**Hand-over after the visit to the fruit growers' cooperative**

They pick and prune from ladders and want a battery-driven, tracked scissor lift platform that carries two people and their crates along the rows. Member farms will share it and mend it themselves with ordinary hand tools. We expect to sell 40 a year.

What they need:

- The narrowest lane is 2.1 m, and the whole machine must pass through it. At the trees they want at least 2.2 m of floor across, so both rows can be reached.
- Floor no higher than 1.05 m for loading, and at least 1.5 m at the top.
- Their trailer takes 2.0 m of length and 1,000 kg, batteries included.
- 400 kg in the middle of the floor, 200 kg on any part that reaches out to the trees, and 500 N by hand on any guard rail.
- Wet grass: mean ground pressure below 45 kPa with the full load.
- At least 0.6 m/s with the floor down, and short ramps of 15 %. With people up, it creeps along rows that slope by up to 3 degrees.
- One charge lasts a picking day of 3 km and 100 lifts. 24 V on board, charged overnight from 230 V.
- The crew steers from the floor, but wants help in keeping to the middle of the row.
- With a flat battery the floor must come down, both from the ground and from above. They also want to raise it a little by hand, to free it from a post.
- Outdoors all year: rain, mud, and washing down.
- EN 280 applies.

Cost aim: 13,000 euros to build, for a price near 24,000.

Our shop is a normal farm-machinery maker's. We machine, weld, form sheet and tube, cut plate, grind and paint, and suppliers near us cast, forge, mould, print, harden, plate and make circuit boards. Nothing is settled about how any of it is built.

## Design

## What the orchard asks in numbers

I expect about 896 kg empty, so 1,296 kg loaded, or 12.7 kN. Three cases size the machine:

- lifting 400 kg from the lowest position, where a scissor is weakest
- 200 kg at the outer edge of the floor
- two people leaning out at the front, floor up, on a slope

The lane (2.1 m) is narrower than the floor they want (2.2 m), so the floor must change its width.

## Four choices that set the layout

| Question | Chosen | Alternative | Why it loses |
|---|---|---|---|
| Lift | One stage, arms 1,030 mm between pins, 8 to 60 degrees | Two stages of 515 mm arms | Same rise, but eight arms instead of four, and more joints to ream and wear |
| Width | Two wings, each pulled out 450 mm by hand | Fixed 2.2 m floor, or hinged flaps | The first cannot pass the lane; with flaps, the guard rail must be folded first |
| Thrust | Two 40 mm cylinders on the arms' centre pins | One large cylinder on a cross shaft | 41 kN in the middle of 633 mm gives 6.5 kN m, a solid shaft of about 70 mm at 200 MPa |
| Energy | Four lead blocks, 112 kg | Lithium, about 50 kg | Dearer, and 62 kg less at the rear costs 62 × 9.81 × 0.725 = 440 N m against tipping forward |

The 2.0 m length leaves room for the long arms. They raise the floor by 1,030 × (sin 60° − sin 8°) = 749 mm.

## Lifting from eight degrees

Payload, deck, wings and half the scissor come to about 700 kg. At 8 degrees the deck rises 1,020 mm per radian while the cylinders extend only 169 mm. Each needs 700 × 9.81 × 1,020 / 169 / 2 = 20.7 kN. A 40 mm bore gives 22.6 kN at 180 bar.

The rod end sits 10 mm outside the 25 mm centre pin's seat. The pin's bending peaks a little inside that seat, at about 20.7 kN × 15.5 mm = 321 N m, or 209 MPa. A welded boss lengthens the seat to 50 mm of solid steel, so the thrust enters the inner arm without a bush between.

The arms are solid 50 × 32 bar. With 400 kg in the middle, bending at an outer arm's bore is 1,717 N × 510 mm / 10,990 mm³ = 80 MPa. The worst off-centre load raises this to an estimated 233 MPa, still to be tested. A 100 × 50 box between the inner arms shares that load between the sides.

Each sliding end is a 36 mm hardened roller in a slot of an 8 mm plate. Under the worst off-centre load, an estimated 6.4 kN, the contact pressure is 0.418 × √(6,400 × 206,000 / (8 × 18)) = 1,265 MPa. S355 would yield, so the slot plates are wear steel.

## Wings that run like drawers

Wing beams and deck rails are the same 65 × 30 × 6 channel. When a wing is out, its rollers stand 186 mm apart. With 200 kg at the floor's edge above one beam:

- the end roller carries 1,962 × 744 / 186 = 7.8 kN, against a static rating of 32 kN
- the beam sees 1,962 × 558 / 11,960 = 92 MPa

A plunger locks each wing in steps of 90 mm. It rests in the pulled position, so both hands are free. Motors would add cost for a job done a few times a day.

The wings lie 44 mm below the centre floor, and a square edge there would trip people. So the centre floor's sides are bent to a slope, 40 mm out and 30 mm down. The last 14 mm stay open for the rivets that pass below. A shoe with 80 kg at the very edge, spread over 200 mm of sheet, gives 785 N × 50 mm / 300 mm³ = 131 MPa; 5052 yields at about 160. With a 20 kg crate in the picker's arms it is 981 × 50 / 300 = 164, so the edge may stay a little bent. It needs thicker sheet before release: 4 mm would see 92 MPa, but isn't in the model yet. Each wing floor's outer edge is bent up into a toe board 150 mm high. The rivet holes are wide, so that the aluminium can grow with heat; an elastic adhesive on the wing's cross tubes keeps the floor from shifting in them.

## Driving on grass

Belts 200 mm wide rest on 880 mm between first roller and idler: 12.7 kN / (2 × 0.2 × 0.88 m²) = 36 kPa.

Each side has a 1 kW motor at 2,500 rpm behind a 60:1 planetary reducer. One sprocket turn moves the belt 1.008 m, so the speed is 41.7 × 1.008 / 60 = 0.70 m/s. A 15 % ramp, with 10 % assumed for rolling, needs 12,700 × 0.25 × 0.16 / 2 = 254 N m a side. The drive gives 205 continuously and 500 at peak, which suits short ramps only. The 8 N m brake holds 480 N m at the sprocket. A flange bearing outboard of the sprocket shares the belt's pull with the reducer.

A threaded rod tensions each belt through the idler's fork. A spring between them, preloaded to 133 N/mm × 33 mm = 4.4 kN, gives way by up to 10 mm when a stone gets into the belt.

## Coming down without current

A normally closed valve sits directly on each cylinder's base port, so no hose holds people up. A pull knob on the rear console opens these and the lowering valve mechanically. On the deck, the hand pump's release lever opens the valves through a switch, so that way down still needs some current.

The pump's 12 mm plunger needs 113 mm² × 16.5 MPa × 54 / 587 = 170 N at the grip, plus friction. At 3 cm³ a stroke it is for freeing the deck, not for a full lift.

## Forty a year, so little tooling

| Pieces | Material | Process |
|---|---|---|
| Track frame plates, brackets, tub sides | S355 | Laser-cut, welded, powder coated |
| Hull, bulkheads, covers, console | S235 | Laser-cut, mostly bent |
| Slot plates, hoop feet | Wear steel 450 HB | Laser-cut, preheated, welded |
| Sprockets | Wear steel 450 HB | Plasma-cut, drilled |
| Arms, ties, channels | S355 | Sawn, drilled; pivot bores reamed |
| Guard rails | S355 tube | Bent or sawn, notched, welded |
| Floors | Aluminium 5052 | Turret-punched, embossed, bent |
| Track rollers, idlers | C45 | Turned |
| Scissor pins | 42CrMo4 | Turned, zinc plated |
| Slot rollers | Stainless 420 | Turned, hardened, ground |
| Sensor arms, radio cradle | Stainless 304 | Laser-cut, bent |

Welded frames do not meet exactly, so lift base, deck and side rails are bolted on across shims of nominally 3 mm. Drives, cylinders, pumps, belts, bearings, wing rollers and radio are bought.

## Leads and hoses across a moving scissor

Driving is by radio, so no control cable for it climbs to the deck. Two ultrasonic sensors at the front corners measure the distance to the rows. Only the pump's two hoses and one switch lead go up, in a flat wrap with slack for the top of the stroke; it folds inboard as the deck sinks.

## Building and mending it

The order is tub, track units, electrics and covers, lift base with console, hatches, scissor, deck, wings, centre floor, guard rails, hand pump, hoses, then radio cradle and straps. For service, two chocks swing behind the roller pins and hold the arms at 56 degrees. The batteries can then be reached through a hatch between the arms. Track rollers and idlers share one bearing size, 6204.

## Check against the brief

| Target | Verdict |
|---|---|
| Lane 2.1 m | Met: 1.87 m over the rails, wings in |
| Floor 2.2 m across | Met: 2.45 m; the wings lie 44 mm lower, and the slope down to them ends in a step of 14 mm, which can still trip and stays open (see Next, 1) |
| Floor 1.05 m down, 1.5 m up | Met: 0.93 and 1.68 m; wings 1.63 m up |
| Length 2.0 m | Met: 1.81 m |
| 1,000 kg | To be tested: my budget was 800 kg, the sum by units is about 896 |
| 400 kg | To be tested: at the lowest position 22.6 kN a cylinder stands against 20.7, and friction, 0.2 kN for the toe boards and the thick hoop feet, and the weight of the sliding rails and the thicker floor sheet must all come out of that 9 %, as must 1.2 kN for EN 280's functional test with 110 % load; if the full sum doesn't fit, the cylinders need a larger bore |
| 200 kg at the side | To be tested: the wing beam's overall bending is low, but its 6 mm flange under the end roller and the scissor arms are not proved, and must be calculated before release |
| 500 N on a rail | To be tested: if one hoop leg takes it all, its tube sees 257 MPa, and its 20 mm foot 187 beside a weld and 270 at the bolt hole; a 12 mm foot would see 520 and 750. The weld between the foot's seat and the cross bearer is only 13 mm high, and is not proved: its stress is still to be worked out |
| 45 kPa | Met: 36 |
| 0.6 m/s, 15 % ramps | 0.70 m/s met on the flat; ramps, on peak torque, to be tested; creeping up 3 degrees takes 12,700 × 0.152 × 0.16 / 2 = 154 N m a side, within the 205 |
| Picking day | To be tested: about 1.8 kWh of 5.4 (1.27 kN × 3 km at 70 %, 100 × 5.1 kJ at 50 %) |
| 24 V, overnight charge | 24 V met; 225 Ah at 25 A takes 9 h plus the final phase, to be tested |
| Steering from the floor, row keeping | Steering met, by radio; row keeping to be tested |
| Mending with hand tools | To be tested: units are bolted or pinned, but worn bushes must be pressed out, so a hand-screwed puller has to be designed for them |
| Down without power | Met from the ground; missed from the deck if the battery is completely dead |
| Raising by hand | Met: about 170 N plus friction |
| Weather | To be tested: the power pack is only IP54, and the 1.5 mm gap round its valve in the console door needs a seal against washing down |
| EN 280, stability at 3 degrees | To be tested: estimated ratio 1.05 to the front, 1.16 to the rear; the sum to the side, with a wing loaded, is still to be done |
| EN 280, safety circuits | Not shown: overload and tilt run through single sensors and one logic board, and the stops cut that board's supply; the performance levels of all three must be worked out |
| EN 280, edge protection | Missed: toe boards stand 150 mm high at the centre floor's ends and the wings' outer edges, but the wings have none at front and rear, 48 mm lie open between the centre floor's ends and their boards, and elastic straps close the gaps in the rails |
| 13,000 euros | Not costed, so open until parts and suppliers' prices are added up; lead batteries, hand-moved wings and processes with little tooling serve it |

The front stability is the main trade-off: batteries sit far aft, and the trailer limit leaves only about 104 kg for ballast. The lowered deck rests on rear buffers only, so its front sinks on landing. By estimate that leaves about 1 mm above the hose wrap in the hardest case.

## Next

None of this is in the model that follows yet; all four hold up its release.

1. Edges: work out rigid sliding rails with a gate instead of the straps, with 150 mm toe boards that follow the wings' fronts and rears, close the 48 mm at the centre floor's ends, and lower the 14 mm step at the wings as far as the rivets allow, with a marked edge, in 4 mm sheet. Their weight comes out of the 104 kg, and every 10 kg of it adds 0.3 kN to the 20.7 kN on each cylinder.
2. Tipping: move sprockets and first rollers forward on longer belts, as far as a sum with EN 280's loads and a tilt test demand. Turning gets harder.
3. Dead battery: run a pull cable from the release lever to the console knob's lever, in place of the switch lead, and test its pull.
4. Landing: add front buffers, their height and seat to be worked out, to keep the deck off the hose wrap.

design.py (build123d, millimetres) builds the pieces and their assembly, and ends with product, the parts list, where each made piece names the folder of its shop programs. Its other words: bodies: what moves as one, the first standing still; joins: how the copies of a body hold; joints: a tree, each at 0 in the pose drawn; stops: copies that meet at the end of a range; loops: pins that close a linkage; couples: gears, screws, belts and cables; springs: their two ends; cables: drawn only; order: each copy with the way it comes from, and how far; show: about six seconds of the product at work; carries: the load of its use; yearly: how many are made in a year; spec: the ratings, loads, sizes and flows of such a product; drives: what moves each axis; tools: tool points with their payload; tolerances: datums, sizes and fits that matter, by piece. Part 1 of 6:

FILE: design.py
"""Tracked orchard scissor lift platform, 400 kg, 24 V.

x runs across, y to the rear, z up; y = 0 lies under the middle of the deck."""

import math
from collections import defaultdict
from functools import cache

from build123d import *


SIDES = (-1, 1)
BEND = 1.25  # inside radius of all brake bends, in thicknesses
CLEAR = {3: 3.2, 5: 5.5, 6: 6.6, 8: 9, 10: 11, 12: 13.5, 16: 17.5}  # clearance holes
CLINCH_HOLE, RIVET_HOLE, FLOATING_HOLE = 8.7, 6.5, 8  # for self-clinching nuts M6, for blind rivets 6.4, and in covers and floors, which grow with heat
COARSE = {3: 0.5, 5: 0.8, 6: 1, 8: 1.25, 10: 1.5, 12: 1.75, 16: 2}  # thread pitches
SHIM, PACKING = 3, (40, 56)  # welded frames meet across a shim, whose thickness is chosen on assembly, 3 +/- 3
CLINCH_H, FOAM_W, FOAM_T = 4, 10, 6  # hatches and door bear on the bodies of their clinch nuts, and squeeze a foam seal by a third

# ---- Rubber track 200 x 72 x 39 and its wheels
TRACK_X, TRACK_W, TRACK_PITCH, TRACK_LINKS = 525, 200, 72, 39
CARCASS, TRACK_T, CORD = 22, 42, 12  # from the running face to the lugs' root, their top and the steel cords
HORN_H, HORN_GAP, HORN_W, HORN_L = 25, 30, 16, 32
POCKET_W, POCKET_L, POCKET_H = 24, 46, 19
DRIVE_Y, DRIVE_Z = -578, 286
SPROCKET_TEETH, SPROCKET_T, TOOTH_H, TOOTH_ROOT, TOOTH_TIP = 14, 20, 15, 34, 14
SPROCKET_R = SPROCKET_TEETH * TRACK_PITCH / (2 * math.pi) - CORD
SPROCKET_PCD, SPROCKET_BOLTS, SPROCKET_WINDOW = 58, 6, 60
ROLLER_D, ROLLER_W, ROLLER_TREAD, ROLLER_WAIST, ROLLER_BORE = 90, 112, 21, 36, 25
ROLLER_YS, ROLLER_Z = (-480, -195, 90), TRACK_T + ROLLER_D / 2  # the first roller is the front tipping line, the idler the rear one
IDLER_D, IDLER_RIM, IDLER_HUB, IDLER_W = 160, 26, 70, 45
IDLER_Y, IDLER_Z = 400, TRACK_T + IDLER_D / 2
AXLE_D, BEARING_D, BEARING_W, BEARING_SHOULDER = 20, 47, 14, 39  # ball bearing 6204-2RS
BEARING_SEAT = BEARING_D - 0.015  # M7: the outer ring turns under the load
AXLE_FIT, AXLE_COLLAR, AXLE_THREAD, AXLE_THREAD_L = AXLE_D - 0.02, 24, 12, 26  # the inner ring stands still, and slides on
SPACER_D, SPACER_BORE, RING_T, END_PLAY = 27, 20.2, 3, 0.2
EDGE = 1  # chamfer of turned pieces
LEAD_IN = 0.5
REAM_STOCK = 0.5  # a large reamer follows a drill so much smaller

# ---- Track frame
FRAME_T, AXLE_SHIM, ROLLER_AXLE_L = 6, 2, ROLLER_W + 2 * RING_T  # the shims are chosen on assembly, 2 +/- 1
FRAME_GAP = ROLLER_AXLE_L + 2 * AXLE_SHIM
INNER_X, OUTER_X = TRACK_X - (FRAME_GAP + FRAME_T) / 2, TRACK_X + (FRAME_GAP + FRAME_T) / 2
FRAME_LOW, FRAME_SCALLOP, FRAME_TOP, FRAME_REAR = 55, 70, 218, 210
NOTCH_Y, NOTCH_Z = (-346, -272), 148  # the spanner reaches the tension nut here
KEEPER_T, KEEPER_RISE, KEEPER_FOOT, KEEPER_NECK, KEEPER_HOLES = 4, 28, (56, 30), 24, (5, 42)  # size and pitch of the two small holes
CARRIER_BOLTS = ((-402, 212), (-448, 152))
UCF_SIDE, UCF_BOLTS, UCF_FLANGE, UCF_HUB, UCF_H, UCF_BORE = 95, 70, 14, 67, 27, 25  # flanged bearing UCF205
UCF_SEAT, UCF_MIDDLE, UCF_RING, UCF_RING_Z, UCF_GRUB_Z = 52, 16, 33.7, (1.7, 35.8), 31.5
GUIDE_Z, GUIDE_H = 166, 52  # middle and height of the fork's way
GUIDE_Y, GUIDE_FLOOR = -262, (-140, 35)  # the floor lies between two rollers, 25 mm clear of each
FORK_T, FORK_PLAY, FORK_NOSE, FORK_LOW, FORK_END = 8, 1.5, -55, 100, 437
FORK_LIFT, FORK_RELIEF = 0.25, 3  # the legs bear on the floor and under the roof's end, and are relieved toward the nose
FORK_GAP = FRAME_GAP - 2 * (FORK_T + FORK_PLAY)
YOKE_T = 12  # the fork's yoke and the rod's abutment
ROD_D, ROD_L, ROD_START = 16, 410, -405
SPRING_D, SPRING_WIRE, SPRING_COILS, SPRING_FITTED, SPRING_FREE = 50, 10, 12, 185, 218  # 133 N/mm, preloaded to 4.4 kN
SEAT_D, SEAT_T, SEAT_SPIGOT, SEAT_BORE, RECOIL = 48, 5, 29, 17, 10  # the two seats meet when the idler has given way by RECOIL
SEAT_L = SEAT_T + (SPRING_FITTED - RECOIL) / 2
OUTRIGGER, OUTRIGGER_WALL, OUTRIGGER_YS, OUTRIGGER_Z = 50, 4, (-381, 15), 240
WEB_T, WEB_LOW, WEB_TOP = 8, 130, 340  # a web beside each outrigger: one in line with the abutment, one with the rear bulkhead
MOUNT_T, MOUNT_Y, MOUNT_Z = 12, (-715, 105), (208, 345)
MOUNT_BOLTS = [(y, z) for y in (-435, -45, 80) for z in (238, 320)]
GUARD_Y, GUARD_W, GUARD_H, GUARD_T = -698, 58, 160, 4

# ---- Wheel drive: planetary gearbox, brushless motor, brake and encoder; z = 0 is its mounting face
DRIVE_X = INNER_X - FRAME_T / 2
GEARBOX_D, GEARBOX_L, SPIGOT_D, SPIGOT_L, DRIVE_PCD, DRIVE_BOLTS, RATIO = 130, 140, 85, 34, 110, 8, 60
HUB_D, HUB_T, HUB_FACE, STUB_END = 80, 18, TRACK_X - SPROCKET_T / 2 - DRIVE_X, 140
MOTOR_D, MOTOR_L, STATOR_D, ROTOR_D, ROTOR_L, MOTOR_SHAFT = 104, 160, 94, 55, 110, 15
BRAKE_D, BRAKE_L, ENCODER_D, ENCODER_L = 103, 43, 58, 26

# ---- Tub, bumper and lid
TUB_X, TUB_T, TUB_LOW, TUB_TOP, TUB_REAR = 350, 4, 205, 550, 465
TUB_IN, TUB_FLOOR = TUB_X - TUB_T, TUB_LOW + TUB_T
BOW_Y, BOW_KNEE, BOW_FOOT, BOX_BACK, BOX_TOP = -925, 444, -727, -556, 652
SHEET = 3  # bumper, lid, bulkheads, floors
BUMPER_Y, BUMPER_LOW, BUMPER_RETURN, BUMPER_LIP = -972, 400, -894, -915
BUMPER_SCREW_X, BUMPER_SCREW_Y, BUMPER_HOLE = 212, -932, 11
BAR_T, LID_BAR_H, LEDGE_L, LEDGE_W, LEDGE_T = 6, 26, 500, 54, 8
LEDGE_Z = BUMPER_LOW + SHEET + SHIM  # its underside; the bumper meets it across a shim
LID_SKIRT, LID_SIDE_Y, LID_SCREW_X, LID_SCREW_Y, LID_SCREW_Z = 35, -910, 297, -585, 632
LID_GAP, LID_CORNER = 1.6, 6  # none, one or two washers fill the gap between a skirt and the tub
TYPE_PLATE, TYPE_PLATE_AT, TYPE_RIVET, TYPE_RIVET_IN = (140, 96, 1), (-750, 528), 3.2, 6
BOW_HOLES, BOW_HOLE_D = [(-881, z) for z in (452, 524)], 6
STEP_SCREWS = [(x, y) for x in (-320, 320) for y in (-880, -590)]
EAR_LOW, ARM_SCREW_Y, ARM_SCREW_ZS = 586, -954, (606, 634)
SENSOR_T, SENSOR_Y, SENSOR_Z, SENSOR_H, SENSOR_REACH, SENSOR_TILT, SENSOR_LIP = 3, -938, 620, 54, 118, 10, 44
SENSOR_D, SENSOR_L, SENSOR_BACK, SENSOR_CORNER = 18, 60, 27, 14
GRILLE_AT, GRILLE_D, GRILLE_PITCH = -40, 5, 9.5  # nine sound holes in a diamond
SENSOR_WAY, SENSOR_WAY_D = (-885, 596), 14  # the sensor's cable enters the tub here
BULKHEAD_YS, BULKHEAD_LIP = (-497, 45), 35  # rear faces
LANE_X, LANE_Z, POWER_Z, FEED_X, FEED_Z, GROMMET_D = 305, 440, 385, 50, 505, 40  # cable ways
COVER_T, COVER_END, COVER_SCREW_X, COVER_LEDGE_W = 2, 471, 320, 29  # the cover's end drips clear of the vents
COVER_LEDGE_Y, COVER_GLAND = TUB_REAR - TUB_T - COVER_LEDGE_W / 2, (-325, -60)  # the angle sensor's lead leaves the tub here
GLANDS, GLAND_THREAD, GLAND_H = {16: 20, 20: 24}, 10, 19  # cable glands: thread and flats
COVER_SCREWS = [(s * COVER_SCREW_X, y) for s in SIDES for y in (*(b - 23 for b in BULKHEAD_YS), COVER_LEDGE_Y)]
HATCH, HATCH_WAY, HATCH_SCREW = (600, 430), (540, 370), (291, 206)  # they come out between the raised arms, with the chocks in
VENT_W, VENT_L, VENT_PITCH, VENTS, VENT_X, VENT_ZS = 10, 80, 25, 15, 80, (275, 495)
DUCT_D, DUCT_BORE, DUCT_XS, DUCT_Z, DUCT_PROUD = 32, 28, (-195, -145), 478, 4  # signals and pump current cross to the console
CABLE_CLIP_YS, CABLE_CLIP_REACH, CABLE_CLIP_WALL, CABLE_CLIP_T = (-200, -390), 11.5, 2.3, 1.6
DRAIN_D, DRAINS = 12, [(s * 320, y) for s in SIDES for y in (-690, -140, 425)]

# ---- Batteries and electrics
BATTERY, BATTERY_POST, POST_H, POST_DS = (262, 181, 250), (95, 45), 25, (19.5, 17.9)  # BCI GC2 block; plus is the thicker post
BATTERY_Y, TRAY_WAY = 245, (532, 370)  # far aft against the deck's front overhang; room for the largest GC2, 264 x 183, and a foam liner takes up the rest
TRAY_T, TRAY_RIM, TIE_X, TIE_L, CLAMP_W, CLAMP_T = 8, (30, 12), 282, 290, 40, 6
CONTROLLER, CONTROLLER_X, CONTROLLER_Z = (150, 120, 55), 195, 340
FUSE_HOLDER, CONTACTOR, SWITCHGEAR_Z = (44, 130, 35), (60, 130, 60), 390
CHARGER, CHARGER_Z = (260, 140, 75), 540
LOGIC_BOX, LOGIC_Y, LOGIC_WALL, LOGIC_LID, LOGIC_BOSS = (220, 140, 55), -300, 3, 15, 12
BOARD, BOARD_SCREW_XS, BOARD_SCREW_Y, PLUG_PITCH, PLUG_Y = (190, 110, 1.6), (30, 90), 32, 20, 46
FRONT_PLUGS = ("left row", "tilt", "left brake", "angle", "supply", "charger", "right brake", "drive bus", "right row")
REAR_PLUGS = ("down", "lift switch", "key", "pressure", "valve", "pump", "alarm", "radio", "contactor")
ENTRY_D, ENTRY_Z = 8, 32
TILT_SENSOR, TILT_X, ANGLE_SENSOR, ANGLE_CLIP = (50, 80, 25), -220, (80, 30, 20), -125
RECEIVER, STATION, HOLSTER_H, HOLSTER_WALL = (80, 120, 40), (68, 68, 53), 80, 3
TRANSMITTER, TRANSMITTER_STOP_Y, JOYSTICK_Y = (66, 196, 38), 110, 160  # it lies between the cradle's lips, with its stop between the wings
HATCH_YS, STATION_THREAD, LID_THREAD = (-200, BATTERY_Y), 15, 12
LUG_IN, LUG_T = 8, 4  # fixing holes from the end of a case, and its lugs
ISOLATOR, INLET, EARTH_STUD = (LANE_X, 470), (LANE_X, 400), (LANE_X, 345)  # x and z in the tub's rear wall

# ---- Console behind the lift base: the power pack, and the ground controls outside the deck's outline
CONSOLE_X, CONSOLE_Y, CONSOLE_Z, CONSOLE_LAP = 238, (572, 740), (300, 640), 570
DOORWAY, DOORWAY_Z, DOOR, DOOR_SCREW = (440, 194), 432, (468, 250), (200, 116)
PACK_X, PACK_Y, PACK_H, PACK_BOLTS, PACK_BLOCK = 5, 657, 72, 76, (100, 120, 130)
PACK_MOTOR, PACK_TANK = (114, 170), (160, 150, 165)
VALVE_D, VALVE_REACH, KNOB_D, KNOB_TRAVEL = 32, 92, 30, 4  # the lowering valve's pull knob stands through the door
WAY_Z, WAY_GLAND_X, WAY_PCD = 595, 20, 7  # two glands in the base's end wall take three leads each
UNIONS = {"pressure": (14, 19, 105), "tank": (22, 27, -140)}  # elbow bulkhead unions 8L and 15L to ISO 8434-1 in that wall: thread, flats and x
UNION_SHANK, UNION_RISE, UNION_TAIL, UNION_NUT_H = 30, 30, 26, 7
RECEIVER_AT, HOLSTER_AT, HOLSTER_SCREWS = (620, 560), (702, 325), (105, 140)  # y and z on the left cheek
PANEL_Z, PANEL_HOLE = 596, 22.3  # 22 mm pilot devices
PANEL_X = {"stop": -170, "key": -70, "lift": 20, "alarm": 150}

# ---- Scissor
ARM_L, ARM_END, ARM_H, ARM_W, ARM_EDGE = 1030, 30, 50, 32, 3
PIVOT_Y, PIVOT_Z, TOP_Z = -485, 610, 1474
LIFT_LOW, LIFT_HIGH = 8, 60  # the arms' slope
LIFT = math.degrees(math.asin((TOP_Z - PIVOT_Z) / ARM_L))
SLIDE_Y = PIVOT_Y + ARM_L * math.cos(math.radians(LIFT))
CENTRE_Y, CENTRE_Z = (PIVOT_Y + SLIDE_Y) / 2, (PIVOT_Z + TOP_Z) / 2
CHEEK_T, CHEEK_IN = 8, TUB_X + SHIM  # side plates of lift base and subframe
CHEEK_X = CHEEK_IN + CHEEK_T / 2
PIN_D, PIN_FIT, PIN_PLAY, PIN_TIP, AXLE_LEAD = 25, 24.95, 0.6, 4, 0.4
BUSH_D, BUSH_L, BUSH_FLANGE, BUSH_T = 28, 16.5, 35, 1.5  # flanged composite bush
JOURNAL_L = CHEEK_T + 2 * (SHIM + END_PLAY)
EYE_SPAN = ARM_W + 2 * BUSH_T
INNER_ARM_X, OUTER_ARM_X = CHEEK_X - (JOURNAL_L + EYE_SPAN) / 2, CHEEK_X + (JOURNAL_L + EYE_SPAN) / 2
JOURNAL_D, SLOT_H, HEAD_D, ROLLER_HEAD_D, HEAD_T = 36, 36.4, 35, 44, 5
SLOT_ROLLER_L, ROLLER_BUSH_L = JOURNAL_L - 2 * END_PLAY, 12  # a hardened roller runs in each slot, on a plain composite bush
BOSS_D, BOSS_L, BOSS_SCREW = 40, 18, (6, 8)  # the centre pin stands fast in the inner arm and its boss
CENTRE_SPACER_L = JOURNAL_L + BUSH_T
CLIP_GROOVE, CLIP_SLOT, CLIP_T, CLIP_D = 23.9, 1.3, 1.2, 30  # groove DIN 471 25 x 1.2
SLOT_Y = tuple(PIVOT_Y + ARM_L * math.cos(math.radians(a)) + more for a, more in ((LIFT_HIGH, -25), (LIFT_LOW, 8)))  # cylinders and buffers end the stroke, before the rollers do
TIE_TUBE, TIE_WALL, TIE_AT = 40, 5, 400
LOWER_TIE, LOWER_TIE_WALL, LOWER_TIE_AT, ANGLE_RISE = (100, ARM_H), 6, 435, 20  # a torque box that keeps both sides level under a load on one wing
SLOT_R, DOT_D, DOT_YS = 8, 7, (260, 305, 350)  # the slots' corners, and small holes under them
CHOCK_Y, CHOCK_Z, CHOCK_STOP, CHOCK_W, CHOCK_T, CHOCK_BOSS = 215, 574, 88, 20, 8, 24  # swung forward, the chocks stop the rollers at y = CHOCK_STOP
CHOCK_BUSH, CHOCK_BORE, CHOCK_PLAY, PEG_D, PEG_AT = 14, 10.2, 0.4, 10, (45, 75)  # the screw heads on which a chock rests when in and when stowed
CHOCK_L, CHOCK_SWING = math.dist((CHOCK_Y, CHOCK_Z), (CHOCK_STOP, PIVOT_Z)), math.degrees(math.atan2(PIVOT_Z - CHOCK_Z, CHOCK_STOP - CHOCK_Y))
BASE_Y, BASE_TOP, BASE_LOW, BASE_EAR = (-540, 572), 655, 526, 486
BASE_BOLT_Z, BASE_BOLT_YS, BASE_BOLT_GAP = 518, (-178, 360), 100
BEAM, BEAM_WALL, BEAM_Y, BEAM_Z = (70, 50), 5, 510, 525
END_T, END_LOW, END_SHOULDER, FRONT_TOP, END_TOP, END_LIPS, END_LIP_X = 5, 556, 642, 660, 670, (38, 55), 200
BUFFER_D, BUFFER_H, BUFFER_STUD, BUFFER_XS, BUFFER_BACK = 50, 30, (10, 28), (-160, -65, 65, 160), 28  # they give 4.5 mm under the full load
SWITCH_D, SWITCH_RISE, SWITCH_L = 18, BUFFER_H - 9, 30  # set by its two nuts
FOOT_Y, FOOT_Z, FOOT_LUG_T, FOOT_LUG_R = 540, 580, 10, 26
BORE, RAM, BARREL, CLOSED, RAM_EYE, RAM_EYE_W = 40, 25, 50, 520, 50, 25  # cylinder 40/25 x 385
BARREL_START, BARREL_END, PORTS, PORT_D, PORT_H, BANJO = 31, 480, (55, 445), 13.2, 35, 24  # ports G1/4
ROD_EYE, ROD_EYE_W, ROD_EYE_SHANK, BALL_D, BALL_RING, BALL_W = 64, 19, 38, 42, 29, 20  # rod end with a spherical bearing 25 x 42 x 20, ISO 12240-1
HOLDER, HOLDER_X, HOLDER_TAILS, HOLDER_COIL, HOLDER_NOSE = 32, (-14, 38), (0, 25), (36, 38), 10  # the holding valve on each cylinder's base port
RAM_X = INNER_ARM_X - ARM_W / 2 - BOSS_L - BALL_W / 2
FOOT_GAP = RAM_EYE_W + 1
CENTRE_GRIP = BALL_W + BOSS_L + ARM_W + CENTRE_SPACER_L + EYE_SPAN + PIN_PLAY
FOOT_GRIP = FOOT_GAP + 2 * FOOT_LUG_T + 1
ROLLER_GRIP = JOURNAL_L + EYE_SPAN + PIN_PLAY

# ---- Subframe and centre deck
SUB_X, SUB_Y, SUB_LOW, SUB_TOP, SUB_T, SUB_LIP = 412, 605, 1420, 1522, 5, 80
SUB_HOLE, SUB_HOLE_PITCH, SUB_HOLE_ZS = 8.5, 107, (1446, 1496)
STRIP_W, STRIP_T = 40, 6
BRACKET_T, BRACKET_XS, BRACKET_BOLT_XS = 8, (304, 364), (332, 392)
SHOE_X, SHOE_Z = (292, 412), (1436, 1512)
BRACKET_Y, BRACKET_TOP, KEEPER_BOLT_Y, KEEPER_BOLT_ZS, BAR_W = 684, 1642, 667, (1526, 1614), 26
RAIL_X, RAIL_Y, RAIL_Z, RAIL_H, CHANNEL_W, CHANNEL_T = 700, 645, 1562, 65, 30, 6  # roller channel 65 x 30 x 6 with parallel flanges, for 52.5 combined rollers
FLOOR_Z, FLOOR_X, FLOOR_Y, FLOOR_SKIRT = 1650, 610, 650, 33
FLOOR_SLOPE = (40, 30)  # out and down: the centre floor's sides lead to the wings, and clear the rivets on them
BEARER, BEARER_WALL, BEARER_PITCH, CROSS_BEARER_X = (40, 30), 3, 290, 612.5
BEARER_XS, SIDE_SKIRT_Y = [k * BEARER_PITCH for k in range(-2, 3)], RAIL_Y - BEARER[1] - 15  # the sloping sides end clear of the hoops' feet
BEARER_Z, CROSS_BEARER_Y = FLOOR_Z - SHEET - BEARER[1] / 2, RAIL_Y - BEARER[1] / 2
FLOOR_RIVET_YS = (40, 590)
RIB_L, RIB_W, RIB_H, RIB_PITCH = 36, 4, 1.5, 70
SHORT_RIB, SHORT_RIB_PITCH, SHORT_RIB_DROP, SKIRT_RIB_PITCH, SKIRT_RIB_DROP = 12, 30, 22.5, 50, 36  # on the skirts of deck and wings
LOCK_X, LOCK_Y, LOCK_STEP, LOCK_STEPS, LOCK_SLOT, LOCK_GAP, LOCK_WELL = 535, 510, 90, 6, (16, 12.5), 2.5, 76
LOCK_D, LOCK_PIN, LOCK_TRAVEL, LOCK_THREAD, LOCK_PLATE, LOCK_PLATE_T = 16, 10, 10, 12, 50, 10  # the knob lies flush in its well
LOCK_STRIP_W, LOCK_STRIP_T, LOCK_STRIP_Y, TIE_RIVET_Y = 42, 4, 503, 494

# ---- Wings
WING_TRAVEL, WING_X, WING_TOP, EDGE_TIE_H = 450, 1230, 1603, 60
COMBI_D, COMBI_RING, COMBI_H, COMBI_BODY, COMBI_STUB, COMBI_THREAD = 52.5, (5, 22), 27, 35, (25, 19), 22  # combined roller, from its shoulder
SIDE_ROLLER, SIDE_PLAY = (16, 10), 0.5  # the side rollers guide a wing on the channels' webs
RAIL_DEPTH, RAIL_ROOM, RAIL_ROOT = CHANNEL_W - CHANNEL_T, RAIL_H - 2 * CHANNEL_T, 4  # what stands in a channel keeps clear of its roots, which are drawn sharp
END_BLOCK = (60, 20, RAIL_ROOM - 0.6)
BLOCK_SHIM = RAIL_DEPTH - END_BLOCK[1]  # chosen on assembly, 4 +/- 2
WING_IN = RAIL_Y - CHANNEL_W - COMBI_H - SIDE_PLAY - CHANNEL_T
WING_Y = WING_IN + CHANNEL_W
TAIL_X, TAIL_H, TAIL_BORE = (455, 555), 70, 20  # the roller's bore is blind, and leaves its bolt a full seat
STOP_X, CENTRE_STOP_T, STOP_BLOCK = 561, 10, (20, 40)
TAIL_ROLLER = (WING_TRAVEL + (CENTRE_STOP_T + COMBI_D) / 2, RAIL_Z + (RAIL_ROOM - COMBI_D) / 2)  # it holds the wing down when out, and carries it when in
END_ROLLER = (667, WING_TOP - CHANNEL_T - COMBI_D / 2)
STOP_FACE, STOP_END = TAIL_ROLLER[0] + COMBI_D / 2, STOP_X + 20
WING_TIE, WING_TIE_XS, EDGE_TIE_X = 40, (580, 760, 1030), 1205
WING_FLOOR_X, WING_FLOOR_Y, WING_SKIRT_Y, WING_SKIRT = (510, 1225), 600, 565, 150  # the skirt stands up as a toe board
EDGE_RIVET_Y = 400
LOCK_Z = WING_TOP + SHEET + LOCK_STRIP_T + LOCK_GAP + LOCK_THREAD
UPRIGHT, UPRIGHT_T, UPRIGHT_Z, FOOT_BOLT_X, FOOT_BOLT_ZS = 50, 10, (1540, 1865), 1208, (1677, 1847)

# ---- Guard rails
TUBE_D, TUBE_WALL, TUBE_BEND, NOTCH_D, NOTCH_BACK = 33.7, 2.6, 80, 34, 10
HOOP_X, HOOP_Y, HOOP_H, HOOP_WALL = 635, 700, 1100, 3.2
HOOP_FOOT_W, HOOP_FOOT_T, TOE_H, TOE_T, TOE_Z = 44, 20, 147, 4, 1726.5  # the toe boards end 150 above the floor
STANCHION_D, STANCHION_BEND, STANCHION_LOW, STANCHION_TOE = 25, 30, 1497, 45
STANCHION_Y = RAIL_Y + STANCHION_D / 2
HOOP_BOLT_YS, HOOP_THREAD = (629, STANCHION_Y), 24  # in the seat and in the stanchion
HOOP_SEAT = (2 * (HOOP_X - CROSS_BEARER_X), CHANNEL_W, FLOOR_Z - HOOP_FOOT_T - RAIL_Z - RAIL_H / 2)
POST_FOOT_T, POST_X, POST_Z, POST_LEAN = 8, 1243, 1920, 8.8  # the post's axis at the lowest rung
POST_FOOT_Y, POST_SHIM = WING_Y - SHIM, (36, 200)  # a foot's outer face, and the shim between it and the upright
POST_Y = POST_FOOT_Y - POST_FOOT_T - TUBE_D / 2
POST_DROP, POST_KNEE, POST_TOP, RUNG_PITCH, RAIL_RETURN = 35, 683, 823, 265, 362
EYE_D, EYE_BORE, EYE_T, EYE_FLAT = 36, 24, 6, 17.5
POST_EYES, HOOP_EYE_ZS, CORD_Z, TIP_EYE = (120, 470), (2020, 2660), 2384, 345
HOOK_L, HOOK_WIRE, HOOK_WIDE, HOOK_EYE, HOOK_GATE = 50, 5, 25, 8, (6, 31.5)  # snap hook DIN 5299 C
CRADLE_X, CRADLE_T, CRADLE_EARS, CRADLE_W, CRADLE_TONGUE, CRADLE_SLOPE = -5, 2, (128, 62), 74, 42, 32
CRADLE_ENDS, CRADLE_LIP, CRADLE_WINGS, CRADLE_WING = (-154, 50), 32, (-96, -40), 42  # along the bed, from where it lies on the rail
CRADLE_SLOT, CRADLE_SLOT_YS, U_BOLT_X, U_BOLT_D = (36, 7), (-70, -22), 52, 6
CRADLE_PAD = (36, 22)  # the transmitter squeezes this foam on the lower lip by a third, and is held by it against the upper lip

# ---- Hand pump; its origin is the middle of the tank's top
PUMP_TANK, PUMP_X, PUMP_Z, PUMP_BOLTS = (156, 110, 262), -273, 1783, 120
PUMP_Y = -HOOP_Y - TOE_T / 2 - PUMP_TANK[1] / 2
PUMP_HEAD, PLUNGER_X, PLUNGER_D, PUMP_BARREL, PUMP_BARREL_TOP = (100, 64, 58), 10, 12, 36, 108
ROCKER_X, ROCKER_Z, ROCKER_PIN, LEVER_RISE, LEVER_SLOPE, LEVER_SWING = -44, 130, 10, 32, 7, 30
SOCKET_D, SOCKET_L, SOCKET_DEPTH, LEVER_D, LEVER_WALL, LEVER_L = 33, 95, 60, 26.9, 4, 625
SOCKET_BORE, LEVER_SCREW_X, LEVER_BOSS = 27.3, 66, 20  # a set screw keeps the lever in its socket
GRIP_D, GRIP_L, GRIP_RIBS, RELEASE_Z = 32, 130, 10, 46
HOSE, WRAP_BORE, WRAP_T, WRAP_W, WRAP_PITCH, WRAP_TURNS = 12, 11.7, 1.5, 10, 15, 15  # the spiral wrap springs onto the pressure hose and its tail
TANK_HOSE, HOSE_WALL, HOSE_BEND, PULL_CABLE, PULL_BEND = 18, 3, 80, 5, 50  # the tank line, and the cables that open the holding valves by hand
BUNDLE_W, BUNDLE_T, BUNDLE_BEND = 32, 20, 160  # both hoses side by side and a lead in one flat wrap
BUNDLE_X, BUNDLE_Y, BUNDLE_REACH = -236, 65, 29  # an oval clip holds the wrap flat under the subframe, and comes down behind the step plate
BUNDLE_BOW = ((370, 95, -60), (270, 80, -45), (100, 0, 8))  # the wrap's slack sags inboard of the left rod: its corners ahead of, inboard of and above the tee


# ================================================================ sketching aids
UP = (Align.CENTER, Align.CENTER, Align.MIN)
DOWN = (Align.CENTER, Align.CENTER, Align.MAX)


def polar(r, degrees, about=(0, 0)):
    return about[0] + r * math.cos(math.radians(degrees)), about[1] + r * math.sin(math.radians(degrees))


def circle_of(d, count, start=0):
    return [polar(d / 2, start + 360 * k / count) for k in range(count)]


def facing(at, way):
    """A place whose z axis points along way."""
    return Location(Plane(at, x_dir=(0, 1, 0) if abs(way[0]) > 0.9 else (1, 0, 0), z_dir=way))


def outline(corners, r=0):
    """A face through corners (u, v) or (u, v, radius); r rounds those that name no radius."""
    points, spans = [Vector(c[0], c[1]) for c in corners], []
    for k, p in enumerate(points):
        radius = corners[k][2] if len(corners[k]) > 2 else r
        a, b = (points[k - 1] - p).normalized(), (points[(k + 1) % len(points)] - p).normalized()
        half = math.acos(a.dot(b)) / 2
        reach = radius / math.tan(half)
        spans.append((p + a * reach, p + (a + b).normalized() * (radius / math.sin(half) - radius), p + b * reach) if radius else (p, None, p))
    edges = []
    for (start, middle, end), (following, _, _) in zip(spans, spans[1:] + spans[:1]):
        if middle is not None:
            edges.append(Edge.make_three_point_arc(start, middle, end))
        if (following - end).length > 1e-6:
            edges.append(Edge.make_line(end, following))
    face = Face(Wire(edges))
    return face if face.normal_at().Z > 0 else -face


def folded(path, t):
    """The section of a bent sheet that lies to the left of path."""
    points = [Vector(*p) for p in path]
    ways = [(b - a).normalized() for a, b in zip(points, points[1:])]
    near, far = [], []
    for p, before, after in zip(points, ways[:1] + ways, ways + ways[-1:]):
        turn, mean = before.cross(after).Z, before + after
        q = p + Vector(-mean.Y, mean.X) * (t / (1 + before.dot(after)))
        radii = (0, 0) if abs(turn) < 1e-9 else (BEND * t + t, BEND * t)[:: 1 if turn > 0 else -1]
        near.append((p.X, p.Y, radii[0]))
        far.append((q.X, q.Y, radii[1]))
    return outline(near + far[::-1])


def loop_normals(wheels):
    """For circles (u, v, r) in anticlockwise order: the outward direction of the tangent from each to the next."""
    return [math.degrees(math.atan2(b[1] - a[1], b[0] - a[0]) - math.acos((a[2] - b[2]) / math.dist(a[:2], b[:2]))) for a, b in zip(wheels, wheels[1:] + wheels[:1])]


def wrapped(wheels, out=0):
    """The face inside a band that is drawn round circles (u, v, r), out beyond them."""
    normals, edges = loop_normals(wheels), []
    for k, (u, v, r) in enumerate(wheels):
        start, sweep, following = normals[k - 1], (normals[k] - normals[k - 1]) % 360, wheels[(k + 1) % len(wheels)]
        edges.append(Edge.make_three_point_arc(*(polar(r + out, start + sweep * f, (u, v)) for f in (0, 0.5, 1))))
        edges.append(Edge.make_line(polar(r + out, normals[k], (u, v)), polar(following[2] + out, normals[k], following)))
    return Face(Wire(edges))


def pierce(d, *points):
    """Round holes in the sketch in hand."""
    with Locations(*points):
        Circle(d / 2, mode=Mode.SUBTRACT)


def drill(d, depth, way, *points):
    """Holes in the part in hand, from points along way."""
    with Locations(*[facing(p, way) for p in points]):
        Cylinder(d / 2, depth, align=UP, mode=Mode.SUBTRACT)


def rod(d, low, high, mode=Mode.ADD):
    """A cylinder on the z axis of the part in hand."""
    with Locations((0, 0, low)):
        Cylinder(d / 2, high - low, align=UP, mode=mode)


def rims(part, d):
    """The two end edges of a round face of diameter d on the z axis."""
    edges = part.edges().filter_by(GeomType.CIRCLE).filter_by(lambda e: abs(e.radius - d / 2) < 1e-4).sort_by(Axis.Z)
    return [edges[0], edges[-1]]


def box_tube(w, h, wall, length):
    """Rectangular hollow section along z, about its middle."""
    with BuildPart() as tube:
        with BuildSketch():
            RectangleRounded(w, h, 1.5 * wall)
            RectangleRounded(w - 2 * wall, h - 2 * wall, 0.5 * wall, mode=Mode.SUBTRACT)
        extrude(amount=length / 2, both=True)
    return tube.part


def channel(back, length):
    """Channel along z: its back lies on y = 0, and its flanges point to +y."""
    with BuildPart() as bar:
        with BuildSketch():
            Rectangle(back, CHANNEL_W, align=(Align.CENTER, Align.MIN))
            with Locations((0, CHANNEL_T)):
                Rectangle(back - 2 * CHANNEL_T, CHANNEL_W, align=(Align.CENTER, Align.MIN), mode=Mode.SUBTRACT)
        extrude(amount=length / 2, both=True)
    return bar.part


def bent_round(corners, d, wall, radius):
    """Tube, or rod if wall is 0, bent through corners."""
    with BuildPart() as tube:
        with BuildLine() as path:
            FilletPolyline(*corners, radius=radius)
        with BuildSketch(Plane(corners[0], z_dir=Vector(corners[1]) - Vector(corners[0]))):
            Circle(d / 2)
            if wall:
                Circle(d / 2 - wall, mode=Mode.SUBTRACT)
        sweep(path=path.wire())
    return tube.part


def bush(d, bore, length, edge=LEAD_IN):
    """A plain ring from z = 0 to length."""
    with BuildPart() as ring:
        rod(d, 0, length)
        rod(bore, 0, length, Mode.SUBTRACT)
        if edge:
            chamfer(rims(ring, d) + rims(ring, bore), edge)
    return ring.part


def flat(w, h, t, r=0, holes=()):
    """A rectangular plate about its middle, with holes (d, u, v)."""
    with BuildPart() as plate:
        with BuildSketch():
            RectangleRounded(w, h, r) if r else Rectangle(w, h)
            for d, u, v in holes:
                pierce(d, (u, v))
        extrude(amount=t / 2, both=True)
    return plate.part


def rib_places(xs, ys, keep_off):
    """Tread ribs (x, y, angle) over a field, crosswise in turn, clear of boxes (x, y, half length, half width)."""
    columns, rows = (int((b - a) // RIB_PITCH) + 1 for a, b in (xs, ys))
    grid = [(sum(xs) / 2 + (i - (columns - 1) / 2) * RIB_PITCH, sum(ys) / 2 + (j - (rows - 1) / 2) * RIB_PITCH, 45 if (i + j) % 2 else 135) for j in range(rows) for i in range(columns)]
    return [(x, y, a) for x, y, a in grid if all(abs(x - u) > w + RIB_L * 0.6 or abs(y - v) > h + RIB_L * 0.6 for u, v, w, h in keep_off)]


def rib_row(start, end, pitch):
    """Tread ribs (place, angle) along a skirt, crosswise in turn."""
    count = int((end - start) // pitch) + 1
    return [((start + end) / 2 + (k - (count - 1) / 2) * pitch, 45 if k % 2 else 135) for k in range(count)]


def emboss(places, face, length=RIB_L):
    """Presses tread ribs out of the sheet in hand, whose upper face is the plane face."""
    rib = Solid.make_loft([Wire.make_rect(length + 2 * RIB_H, RIB_W + 2 * RIB_H), Wire.make_rect(length, RIB_W, Plane.XY.offset(RIB_H))], ruled=True)
    for z, mode in ((0, Mode.ADD), (-SHEET, Mode.SUBTRACT)):
        with Locations(*[Location(face) * Location((x, y, z), angle) for x, y, angle in places]):
            add(rib, mode=mode)


# ================================================================ track unit
TRACK_WHEELS = [(DRIVE_Y, DRIVE_Z, SPROCKET_R), (ROLLER_YS[0], ROLLER_Z, ROLLER_D / 2), (IDLER_Y, IDLER_Z, IDLER_D / 2)]
SPROCKET_PHASE = loop_normals(TRACK_WHEELS)[-1]


def track_station(links):
    """The place on the running face so many links from where the track meets the sprocket; its z points outward."""
    normals, s = loop_normals(TRACK_WHEELS), links * TRACK_PITCH
    for k, (y, z, r) in enumerate(TRACK_WHEELS):
        arc, following = math.radians((normals[k] - normals[k - 1]) % 360) * (r + CORD), TRACK_WHEELS[(k + 1) % 3]
        run = math.dist(polar(r, normals[k], (y, z)), polar(following[2], normals[k], following))
        if s <= arc + run or k == 2:
            angle = normals[k - 1] + math.degrees(min(s, arc) / (r + CORD))
            return facing((0, *polar(max(s - arc, 0), angle + 90, polar(r, angle, (y, z)))), (0, *polar(1, angle)))
        s -= arc + run


@cache
def make_track():
    half, root = TRACK_W / 2, CARCASS - 7
    with BuildPart() as lug:
        with BuildSketch(Plane.XY.offset(root)):
            add(outline([(3, -30), (42, -30), (52, -12), (half - 0.5, -5), (half - 0.5, 35), (3, 22)]))
        extrude(amount=TRACK_T + 2 - root, taper=14)
        split(bisect_by=Plane((half - 24, 0, TRACK_T), z_dir=(0.35, 0, 1)), keep=Keep.BOTTOM)  # the shoulder falls away
    with BuildPart() as horn:
        with BuildSketch(Plane.XY.offset(3)):
            with Locations(*[(s * (HORN_GAP + HORN_W) / 2, 0) for s in SIDES]):
                Rectangle(HORN_W, HORN_L)
        extrude(amount=-HORN_H - 3, taper=8)
    with BuildPart() as track:
        with BuildSketch(Plane.YZ):
            add(wrapped(TRACK_WHEELS, CARCASS))
            add(wrapped(TRACK_WHEELS), mode=Mode.SUBTRACT)
        extrude(amount=half, both=True)
        for piece, stagger in ((lug.part, 0.25), (lug.part.mirror(Plane.YZ), 0.75), (horn.part, 0.5)):
            with Locations(*[track_station(k + stagger) for k in range(TRACK_LINKS)]):
                add(piece)
        with Locations(*[track_station(k) for k in range(TRACK_LINKS)]):
            Box(POCKET_W, POCKET_L, 2 * POCKET_H, mode=Mode.SUBTRACT)
        with BuildSketch(Plane.YZ):
            add(wrapped(TRACK_WHEELS, TRACK_T))
        extrude(amount=TRACK_W, both=True, mode=Mode.INTERSECT)
    return track.part


@cache
def make_sprocket():
    with BuildPart() as wheel:
        with BuildSketch():
            Circle(SPROCKET_R)
            with PolarLocations(SPROCKET_R, SPROCKET_TEETH):
                add(outline([(-3, -TOOTH_ROOT / 2 - 2), (TOOTH_H, -TOOTH_TIP / 2, 5), (TOOTH_H, TOOTH_TIP / 2, 5), (-3, TOOTH_ROOT / 2 + 2)]))
            pierce(SPROCKET_WINDOW, *circle_of(1.2 * SPROCKET_R, SPROCKET_BOLTS, 30))
            pierce(CLEAR[10], *circle_of(SPROCKET_PCD, SPROCKET_BOLTS))
            pierce(UCF_BORE, (0, 0))
        extrude(amount=SPROCKET_T)
    return wheel.part


def bearing_seats(part, width):
    """Seats for two 6204 bearings in the faces of the wheel in hand."""
    for s in SIDES:
        drill(BEARING_SEAT, BEARING_W, (0, 0, -s), (0, 0, s * width / 2))
        drill(BEARING_SHOULDER, BEARING_W + 1, (0, 0, -s), (0, 0, s * width / 2))
    chamfer(rims(part, BEARING_SEAT), LEAD_IN)


@cache
def make_track_roller():
    with BuildPart() as roller:
        rod(ROLLER_D, -ROLLER_W / 2, ROLLER_W / 2)
        chamfer(rims(roller, ROLLER_D), EDGE)
        rod(ROLLER_D, ROLLER_TREAD - ROLLER_W / 2, ROLLER_W / 2 - ROLLER_TREAD, Mode.SUBTRACT)  # the track's horns pass here
        rod(ROLLER_WAIST, -ROLLER_W / 2, ROLLER_W / 2)
        rod(ROLLER_BORE, -ROLLER_W / 2, ROLLER_W / 2, Mode.SUBTRACT)
        bearing_seats(roller, ROLLER_W)
    return roller.part


@cache
def make_idler():
    with BuildPart() as idler:
        rod(IDLER_D, -IDLER_RIM / 2, IDLER_RIM / 2)
        rod(IDLER_HUB, -IDLER_W / 2, IDLER_W / 2)
        chamfer(rims(idler, IDLER_D) + rims(idler, IDLER_HUB), EDGE)
        rod(BEARING_SHOULDER, -IDLER_W / 2, IDLER_W / 2, Mode.SUBTRACT)
        bearing_seats(idler, IDLER_W)
    return idler.part


def axle(d, length, edge=LEAD_IN, collar=0):
    """A shaft about its middle, tapped at both ends."""
    with BuildPart() as shaft:
        rod(d, -length / 2, length / 2)
        chamfer(rims(shaft, d), edge)
        if collar:
            rod(AXLE_COLLAR, -collar, collar)
        for s in SIDES:
            drill(AXLE_THREAD, AXLE_THREAD_L, (0, 0, -s), (0, 0, s * length / 2))
            tap_drill_end(AXLE_THREAD, (0, 0, s * (length / 2 - AXLE_THREAD_L)), (0, 0, -s))
    return shaft.part


def tap_drill(thread):
    return {8: 6.8, 12: 10.2}.get(thread, thread - COARSE[thread])


def drill_point(d, at, way):
    with Locations(facing(at, way)):
        Cone(d / 2, 0, d / 2 / math.tan(math.radians(59)), align=UP, mode=Mode.SUBTRACT)


def tap_drill_end(thread, at, way):
    """The tap drill's hole past the end of a blind thread, with its point."""
    d, more = tap_drill(thread), 3 * COARSE[thread]
    drill(d, more, way, at)
    drill_point(d, Vector(at) + Vector(way) * more, way)


def collar_end(width):
    """An axle's collar lies between the bearings of a wheel so wide."""
    return width / 2 - BEARING_W - END_PLAY


@cache
def make_roller_axle():
    return axle(AXLE_FIT, ROLLER_AXLE_L, collar=collar_end(ROLLER_W))


@cache
def make_idler_axle():
    return axle(AXLE_FIT, FORK_GAP, collar=collar_end(IDLER_W))


@cache
def make_spacer_ring():
    return bush(SPACER_D, SPACER_BORE, RING_T - END_PLAY, 0)


@cache
def make_idler_spacer():
    return bush(SPACER_D, SPACER_BORE, (FORK_GAP - IDLER_W) / 2 - END_PLAY)


@cache
def make_axle_shim():
    return flat(SPACER_D + 1, SPACER_D + 1, AXLE_SHIM, 6, [(CLEAR[12], 0, 0)])


@cache
def make_axle_keeper():
    (w, h), top = KEEPER_FOOT, KEEPER_RISE + KEEPER_NECK / 2
    half = [(w / 2, -h / 2), (w / 2, h / 4), (KEEPER_NECK / 2, h / 2), (KEEPER_NECK / 2, top, 8)]
    with BuildPart() as keeper:
        with BuildSketch(Plane.YZ):
            add(outline(half + [(-u, *rest) for u, *rest in half[::-1]], 5))
            pierce(CLEAR[12], (0, 0))
            pierce(CLEAR[6], (0, KEEPER_RISE))
            pierce(KEEPER_HOLES[0], *[(s * KEEPER_HOLES[1] / 2, -h / 6) for s in SIDES])
        extrude(amount=KEEPER_T / 2, both=True)
    return keeper.part


def frame_sole():
    """The scalloped lower edge of a side plate, from the first roller to the rear."""
    sole = [(ROLLER_YS[0] - 32, FRAME_LOW, 14)]
    for a, b in zip(ROLLER_YS, ROLLER_YS[1:]):
        sole += [(a + 85, FRAME_LOW, 40), ((a + b) / 2, FRAME_SCALLOP + 5, 60), (b - 85, FRAME_LOW, 40)]
    return sole + [(FRAME_REAR, FRAME_LOW), (FRAME_REAR, FRAME_TOP)]


def roller_holes():
    pierce(CLEAR[12], *[(y, ROLLER_Z) for y in ROLLER_YS])
    pierce(6, *[(y, ROLLER_Z + KEEPER_RISE) for y in ROLLER_YS])


@cache
def make_outer_plate():
    notch = [(NOTCH_Y[1], FRAME_TOP - 6), (NOTCH_Y[1], NOTCH_Z, 16), (NOTCH_Y[0], NOTCH_Z, 16), (NOTCH_Y[0], FRAME_TOP - 4)]
    nose = [polar(SPROCKET_R + TOOTH_H + 6, a, (DRIVE_Y, DRIVE_Z)) for a in (-15, -39, -63)]  # the sprocket slides on past it
    with BuildPart() as plate:
        with BuildSketch(Plane.YZ):
            add(outline(frame_sole() + notch + nose, 6))
            roller_holes()
            pierce(CLEAR[12], *CARRIER_BOLTS)
        extrude(amount=FRAME_T / 2, both=True)
    return plate.part


@cache
def make_inner_plate():
    rim = GEARBOX_D / 2 + 12
    back = [(70, 272, 60), (-130, 290, 300), (DRIVE_Y + rim, DRIVE_Z + rim, 100), (DRIVE_Y - rim, DRIVE_Z + rim, rim - 1), (DRIVE_Y - rim, DRIVE_Z - 45, rim - 1)]
    with BuildPart() as plate:
        with BuildSketch(Plane.YZ):
            add(outline(frame_sole() + back, 6))
            roller_holes()
            with Locations((DRIVE_Y, DRIVE_Z)):
                pierce(SPIGOT_D + 0.4, (0, 0))
                pierce(CLEAR[10], *circle_of(DRIVE_PCD, DRIVE_BOLTS))
        extrude(amount=FRAME_T / 2, both=True)
    return plate.part


UCF_HOLES = circle_of(UCF_BOLTS * math.sqrt(2), 4)


@cache
def make_bearing_carrier():
    left, top = ((DRIVE_Y + y, DRIVE_Z + z, 22) for y, z in (UCF_HOLES[2], UCF_HOLES[1]))
    with BuildPart() as plate:
        with BuildSketch(Plane.YZ):
            add(wrapped([top, left, (DRIVE_Y, DRIVE_Z + UCF_HOLES[3][1], 22), (*CARRIER_BOLTS[1], 17), (*CARRIER_BOLTS[0], 17)]))
            pierce(CLEAR[12], *CARRIER_BOLTS)
            with Locations((DRIVE_Y, DRIVE_Z)):
                pierce(UCF_BORE + 15, (0, 0))
                pierce(CLEAR[10], *UCF_HOLES)
        extrude(amount=FRAME_T / 2, both=True)
    return plate.part


@cache
def make_guide_roof():
    return flat(FRAME_GAP, FRAME_REAR - GUIDE_Y, FRAME_T)


@cache
def make_guide_floor():
    return flat(FRAME_GAP, GUIDE_FLOOR[1] - GUIDE_FLOOR[0], FRAME_T)


@cache
def make_abutment():
    return flat(FRAME_GAP, GUIDE_H + 2 * FRAME_T, YOKE_T, holes=[(CLEAR[ROD_D], 0, 0)])

@cache
def make_outrigger():
    return box_tube(OUTRIGGER, OUTRIGGER, OUTRIGGER_WALL, DRIVE_X - TUB_X - MOUNT_T)


@cache
def make_outrigger_web():
    """Drawn for the right side: it leads the track's roll moment from the guide box into the mount plate, under the track's upper run."""
    near, top = TUB_X + MOUNT_T, OUTRIGGER_Z + OUTRIGGER / 2
    with BuildPart() as web:
        with BuildSketch(Plane.XZ):
            add(outline([(near, MOUNT_Z[0] + 4), (near + 12, MOUNT_Z[0] + 4), (DRIVE_X - 12, WEB_LOW), (DRIVE_X, WEB_LOW), (DRIVE_X, top), (TRACK_X - TRACK_W / 2 - 10, top, 30), (near + 12, WEB_TOP), (near, WEB_TOP)]))
        extrude(amount=WEB_T / 2, both=True)
    return web.part


@cache
def make_mount_plate():
    crown = MOUNT_Z[0] + GUARD_H + 6
    with BuildPart() as plate:
        with BuildSketch(Plane.YZ):
            add(outline([(MOUNT_Y[0], MOUNT_Z[0]), (MOUNT_Y[1], MOUNT_Z[0]), (MOUNT_Y[1], MOUNT_Z[1]), (DRIVE_Y + 130, MOUNT_Z[1], 40), (DRIVE_Y + 70, crown, 40), (MOUNT_Y[0], crown)], 6))
            pierce(GEARBOX_D + 1, (DRIVE_Y, DRIVE_Z))
            pierce(12, *MOUNT_BOLTS)
        extrude(amount=MOUNT_T / 2, both=True)
    return plate.part


@cache
def make_drive_guard():
    return flat(GUARD_W, GUARD_H, GUARD_T)


@cache
def make_fork_leg():
    low, top = GUIDE_Z - GUIDE_H / 2 + FORK_LIFT, GUIDE_Z + GUIDE_H / 2 - FORK_LIFT
    with BuildPart() as leg:
        with BuildSketch(Plane.YZ):
            add(outline([(FORK_NOSE, low, 0), (FRAME_REAR - 35, low), (FRAME_REAR, FORK_LOW), (FORK_END, FORK_LOW, 14), (FORK_END, IDLER_Z + 28, 20), (IDLER_Y - 10, top, 20),
                         (FRAME_REAR - 70, top, 0), (FRAME_REAR - 100, top - FORK_RELIEF, 0), (FORK_NOSE, top - FORK_RELIEF, 0)], 6))
            pierce(CLEAR[12], (IDLER_Y, IDLER_Z))
        extrude(amount=FORK_T / 2, both=True)
    return leg.part


@cache
def make_fork_yoke():
    return flat(FORK_GAP, GUIDE_H - 8, YOKE_T, holes=[(CLEAR[ROD_D], 0, 0)])


@cache
def make_spring_seat():
    with BuildPart() as seat:
        rod(SEAT_D, 0, SEAT_T)
        rod(SEAT_SPIGOT, SEAT_T, SEAT_L)
        chamfer(rims(seat, SEAT_SPIGOT)[1], EDGE)
        rod(SEAT_BORE, 0, SEAT_L, Mode.SUBTRACT)
    return seat.part


@cache
def make_recoil_spring():
    return bush(SPRING_D, SPRING_D - 2 * SPRING_WIRE, SPRING_FITTED, 0)


# ================================================================ tub
def lug_holes(case, count=2):
    """Fixing holes (u, v) of an electrical case: one in each end lug, or one in each corner."""
    u, v = case[0] / 2 - LUG_IN, case[1] / 2 - LUG_IN
    if count == 4:
        return [(a * u, b * v) for a in SIDES for b in SIDES]
    return [(s * u, 0) if u > v else (0, s * v) for s in SIDES]


BASE_BOLTS = [(y + s * BASE_BOLT_GAP / 2, BASE_BOLT_Z) for y in BASE_BOLT_YS for s in SIDES]
STATION_HOLES = [(s * 24, s * 24) for s in SIDES]
LOGIC_FEET = [(s * (LOGIC_BOX[0] / 2 + LUG_IN), 0) for s in SIDES]
CHARGER_SCREWS = [(u, BOW_Y + TUB_T, CHARGER_Z + v) for u, v in lug_holes(CHARGER, 4)]
FLOOR_CASE_SCREWS = [(u, LOGIC_Y + v, TUB_FLOOR) for u, v in LOGIC_FEET] + [(TILT_X + u, LOGIC_Y + v, TUB_FLOOR) for u, v in lug_holes(TILT_SENSOR)]
PANEL_FACE = BULKHEAD_YS[1] - SHEET
PANEL_SCREWS = [(x + u, PANEL_FACE, z + v) for x, z, case, count in ((-CONTROLLER_X, CONTROLLER_Z, CONTROLLER, 4), (CONTROLLER_X, CONTROLLER_Z, CONTROLLER, 4), (FEED_X, SWITCHGEAR_Z, FUSE_HOLDER, 2), (-FEED_X, SWITCHGEAR_Z, CONTACTOR, 2)) for u, v in lug_holes(case, count)]
CABLE_WAYS = [[(s * LANE_X, LANE_Z) for s in SIDES], [(s * LANE_X, z) for s in SIDES for z in (LANE_Z, POWER_Z)] + [(FEED_X, FEED_Z)]]  # in each bulkhead
EARTH = Vector(EARTH_STUD[0], TUB_REAR, EARTH_STUD[1])
SIDE_SCREWS = [(LID_SCREW_Y, LID_SCREW_Z), *[(ARM_SCREW_Y, z) for z in ARM_SCREW_ZS]]
TYPE_PLATE_HOLES = [(a * (TYPE_PLATE[0] / 2 - TYPE_RIVET_IN), b * (TYPE_PLATE[1] / 2 - TYPE_RIVET_IN)) for a in SIDES for b in SIDES]
TYPE_RIVETS, TYPE_RIVET_HOLE = [(TYPE_PLATE_AT[0] + u, TYPE_PLATE_AT[1] + v) for u, v in TYPE_PLATE_HOLES], 3.3
HATCH_HOLES = [(a * HATCH_SCREW[0], b * HATCH_SCREW[1] * 0.75) for a in SIDES for b in SIDES] + [(a * HATCH_SCREW[0] / 3, b * HATCH_SCREW[1]) for a in SIDES for b in SIDES]
HATCH_SCREWS = [(u, y + v) for y in HATCH_YS for u, v in HATCH_HOLES]
CLIP_SCREWS = [(-COVER_SCREW_X, y) for y in CABLE_CLIP_YS]


def gland_hole(thread):
    return thread + 0.5


def lip_screws(y):
    """The cover's screws in the lip of the bulkhead at y."""
    return [(u, v) for u, v in COVER_SCREWS if y - BULKHEAD_LIP < v < y]


@cache
def make_tub_side():
    ear, top, round_off = BUMPER_Y + SHEET + 0.5, BOX_TOP - SHEET - 1, (BEND + 1) * TUB_T
    with BuildPart() as side:
        with BuildSketch(Plane.YZ):
            add(outline([(BOW_Y, BOW_KNEE, round_off), (BOW_FOOT, TUB_LOW, round_off), (TUB_REAR, TUB_LOW, round_off), (TUB_REAR, TUB_TOP, 0), (BOX_BACK, TUB_TOP, 0), (BOX_BACK, top), (ear, top), (ear, EAR_LOW), (BOW_Y, EAR_LOW)], 4))
            pierce(GEARBOX_D + 2, (DRIVE_Y, DRIVE_Z))
            pierce(CLEAR[12], *MOUNT_BOLTS, *BASE_BOLTS)
            pierce(CLINCH_HOLE, *SIDE_SCREWS)
            pierce(SENSOR_WAY_D, SENSOR_WAY)
            pierce(BOW_HOLE_D, *BOW_HOLES)
            pierce(TYPE_RIVET_HOLE, *TYPE_RIVETS)
        extrude(amount=TUB_T / 2, both=True)
    return side.part


@cache
def make_hull():
    with BuildPart() as hull:
        with BuildSketch(Plane.YZ):
            add(folded([(BOW_Y, BOX_TOP - SHEET), (BOW_Y, BOW_KNEE), (BOW_FOOT, TUB_LOW), (TUB_REAR, TUB_LOW), (TUB_REAR, TUB_TOP)], TUB_T))
        extrude(amount=TUB_IN, both=True)
        drill(DRAIN_D + 0.5, TUB_T, (0, 0, 1), *[(x, y, TUB_LOW) for x, y in DRAINS])
        drill(CLEAR[8], TUB_T, (0, 0, 1), *[(s * TIE_X, BATTERY_Y, TUB_LOW) for s in SIDES])
        drill(CLINCH_HOLE, TUB_T, (0, 0, -1), *FLOOR_CASE_SCREWS)
        drill(CLINCH_HOLE, TUB_T, (0, -1, 0), *CHARGER_SCREWS)
        with BuildSketch(Plane.XZ.offset(-TUB_REAR)):
            with Locations(EARTH_STUD):
                Circle(CLEAR[6] / 2)
            with Locations(ISOLATOR, INLET):
                Circle(PANEL_HOLE / 2)
            with Locations(*[(x, DUCT_Z) for x in DUCT_XS]):
                Circle(GROMMET_D / 2)
            with Locations(*[(VENT_X, z) for z in VENT_ZS]), GridLocations(VENT_PITCH, 0, VENTS, 1):
                SlotOverall(VENT_L, VENT_W, rotation=90)
        extrude(amount=TUB_T, mode=Mode.SUBTRACT)
    return hull.part


def bulkhead(y, ways, screws=()):
    with BuildPart() as wall:
        with BuildSketch(Plane.YZ):
            add(folded([(y, TUB_FLOOR), (y, TUB_TOP), (y - BULKHEAD_LIP, TUB_TOP)], SHEET))
        extrude(amount=TUB_IN, both=True)
        drill(GROMMET_D, SHEET, (0, -1, 0), *[(x, y, z) for x, z in ways])
        drill(CLINCH_HOLE, SHEET, (0, 0, -1), *[(*p, TUB_TOP) for p in lip_screws(y)])
        if screws:
            drill(CLINCH_HOLE, SHEET, (0, 1, 0), *screws)
    return wall.part


@cache
def make_front_bulkhead():
    return bulkhead(BULKHEAD_YS[0], CABLE_WAYS[0])


@cache
def make_rear_bulkhead():
    return bulkhead(BULKHEAD_YS[1], CABLE_WAYS[1], PANEL_SCREWS)


@cache
def make_box_back():
    return flat(2 * TUB_IN, BOX_TOP - TUB_TOP + 10, TUB_T)


@cache
def make_cover_ledge():
    return flat(2 * TUB_IN, COVER_LEDGE_W, SHEET, holes=[(CLINCH_HOLE, s * COVER_SCREW_X, 0) for s in SIDES])


@cache
def make_lid_bar():
    return flat(2 * TUB_IN, LID_BAR_H, BAR_T, holes=[(6, s * LID_SCREW_X, 0) for s in SIDES])


LEDGE_Y = BOW_FOOT + (LEDGE_Z + LEDGE_T - TUB_LOW) * (BOW_Y - BOW_FOOT) / (BOW_KNEE - TUB_LOW) - LEDGE_W / 2


@cache
def make_bumper_ledge():
    return flat(LEDGE_L, LEDGE_W, LEDGE_T, holes=[(8, s * BUMPER_SCREW_X, BUMPER_SCREW_Y - LEDGE_Y) for s in SIDES])


@cache
def make_bumper():
    with BuildPart() as bumper:
        with BuildSketch(Plane.YZ):
            add(folded([(BUMPER_LIP, BOX_TOP), (BUMPER_Y, BOX_TOP), (BUMPER_Y, BUMPER_LOW), (BUMPER_RETURN, BUMPER_LOW)], SHEET))
        extrude(amount=TUB_X, both=True)
        drill(BUMPER_HOLE, SHEET, (0, 0, 1), *[(s * BUMPER_SCREW_X, BUMPER_SCREW_Y, BUMPER_LOW) for s in SIDES])
        drill(FLOATING_HOLE, SHEET, (0, 1, 0), *[(s * LID_SCREW_X, BUMPER_Y, LID_SCREW_Z) for s in SIDES])
    return bumper.part


RELIEF = (BEND + 1) * SHEET + 1  # a pan's corner is cut back so far, clear of both bends
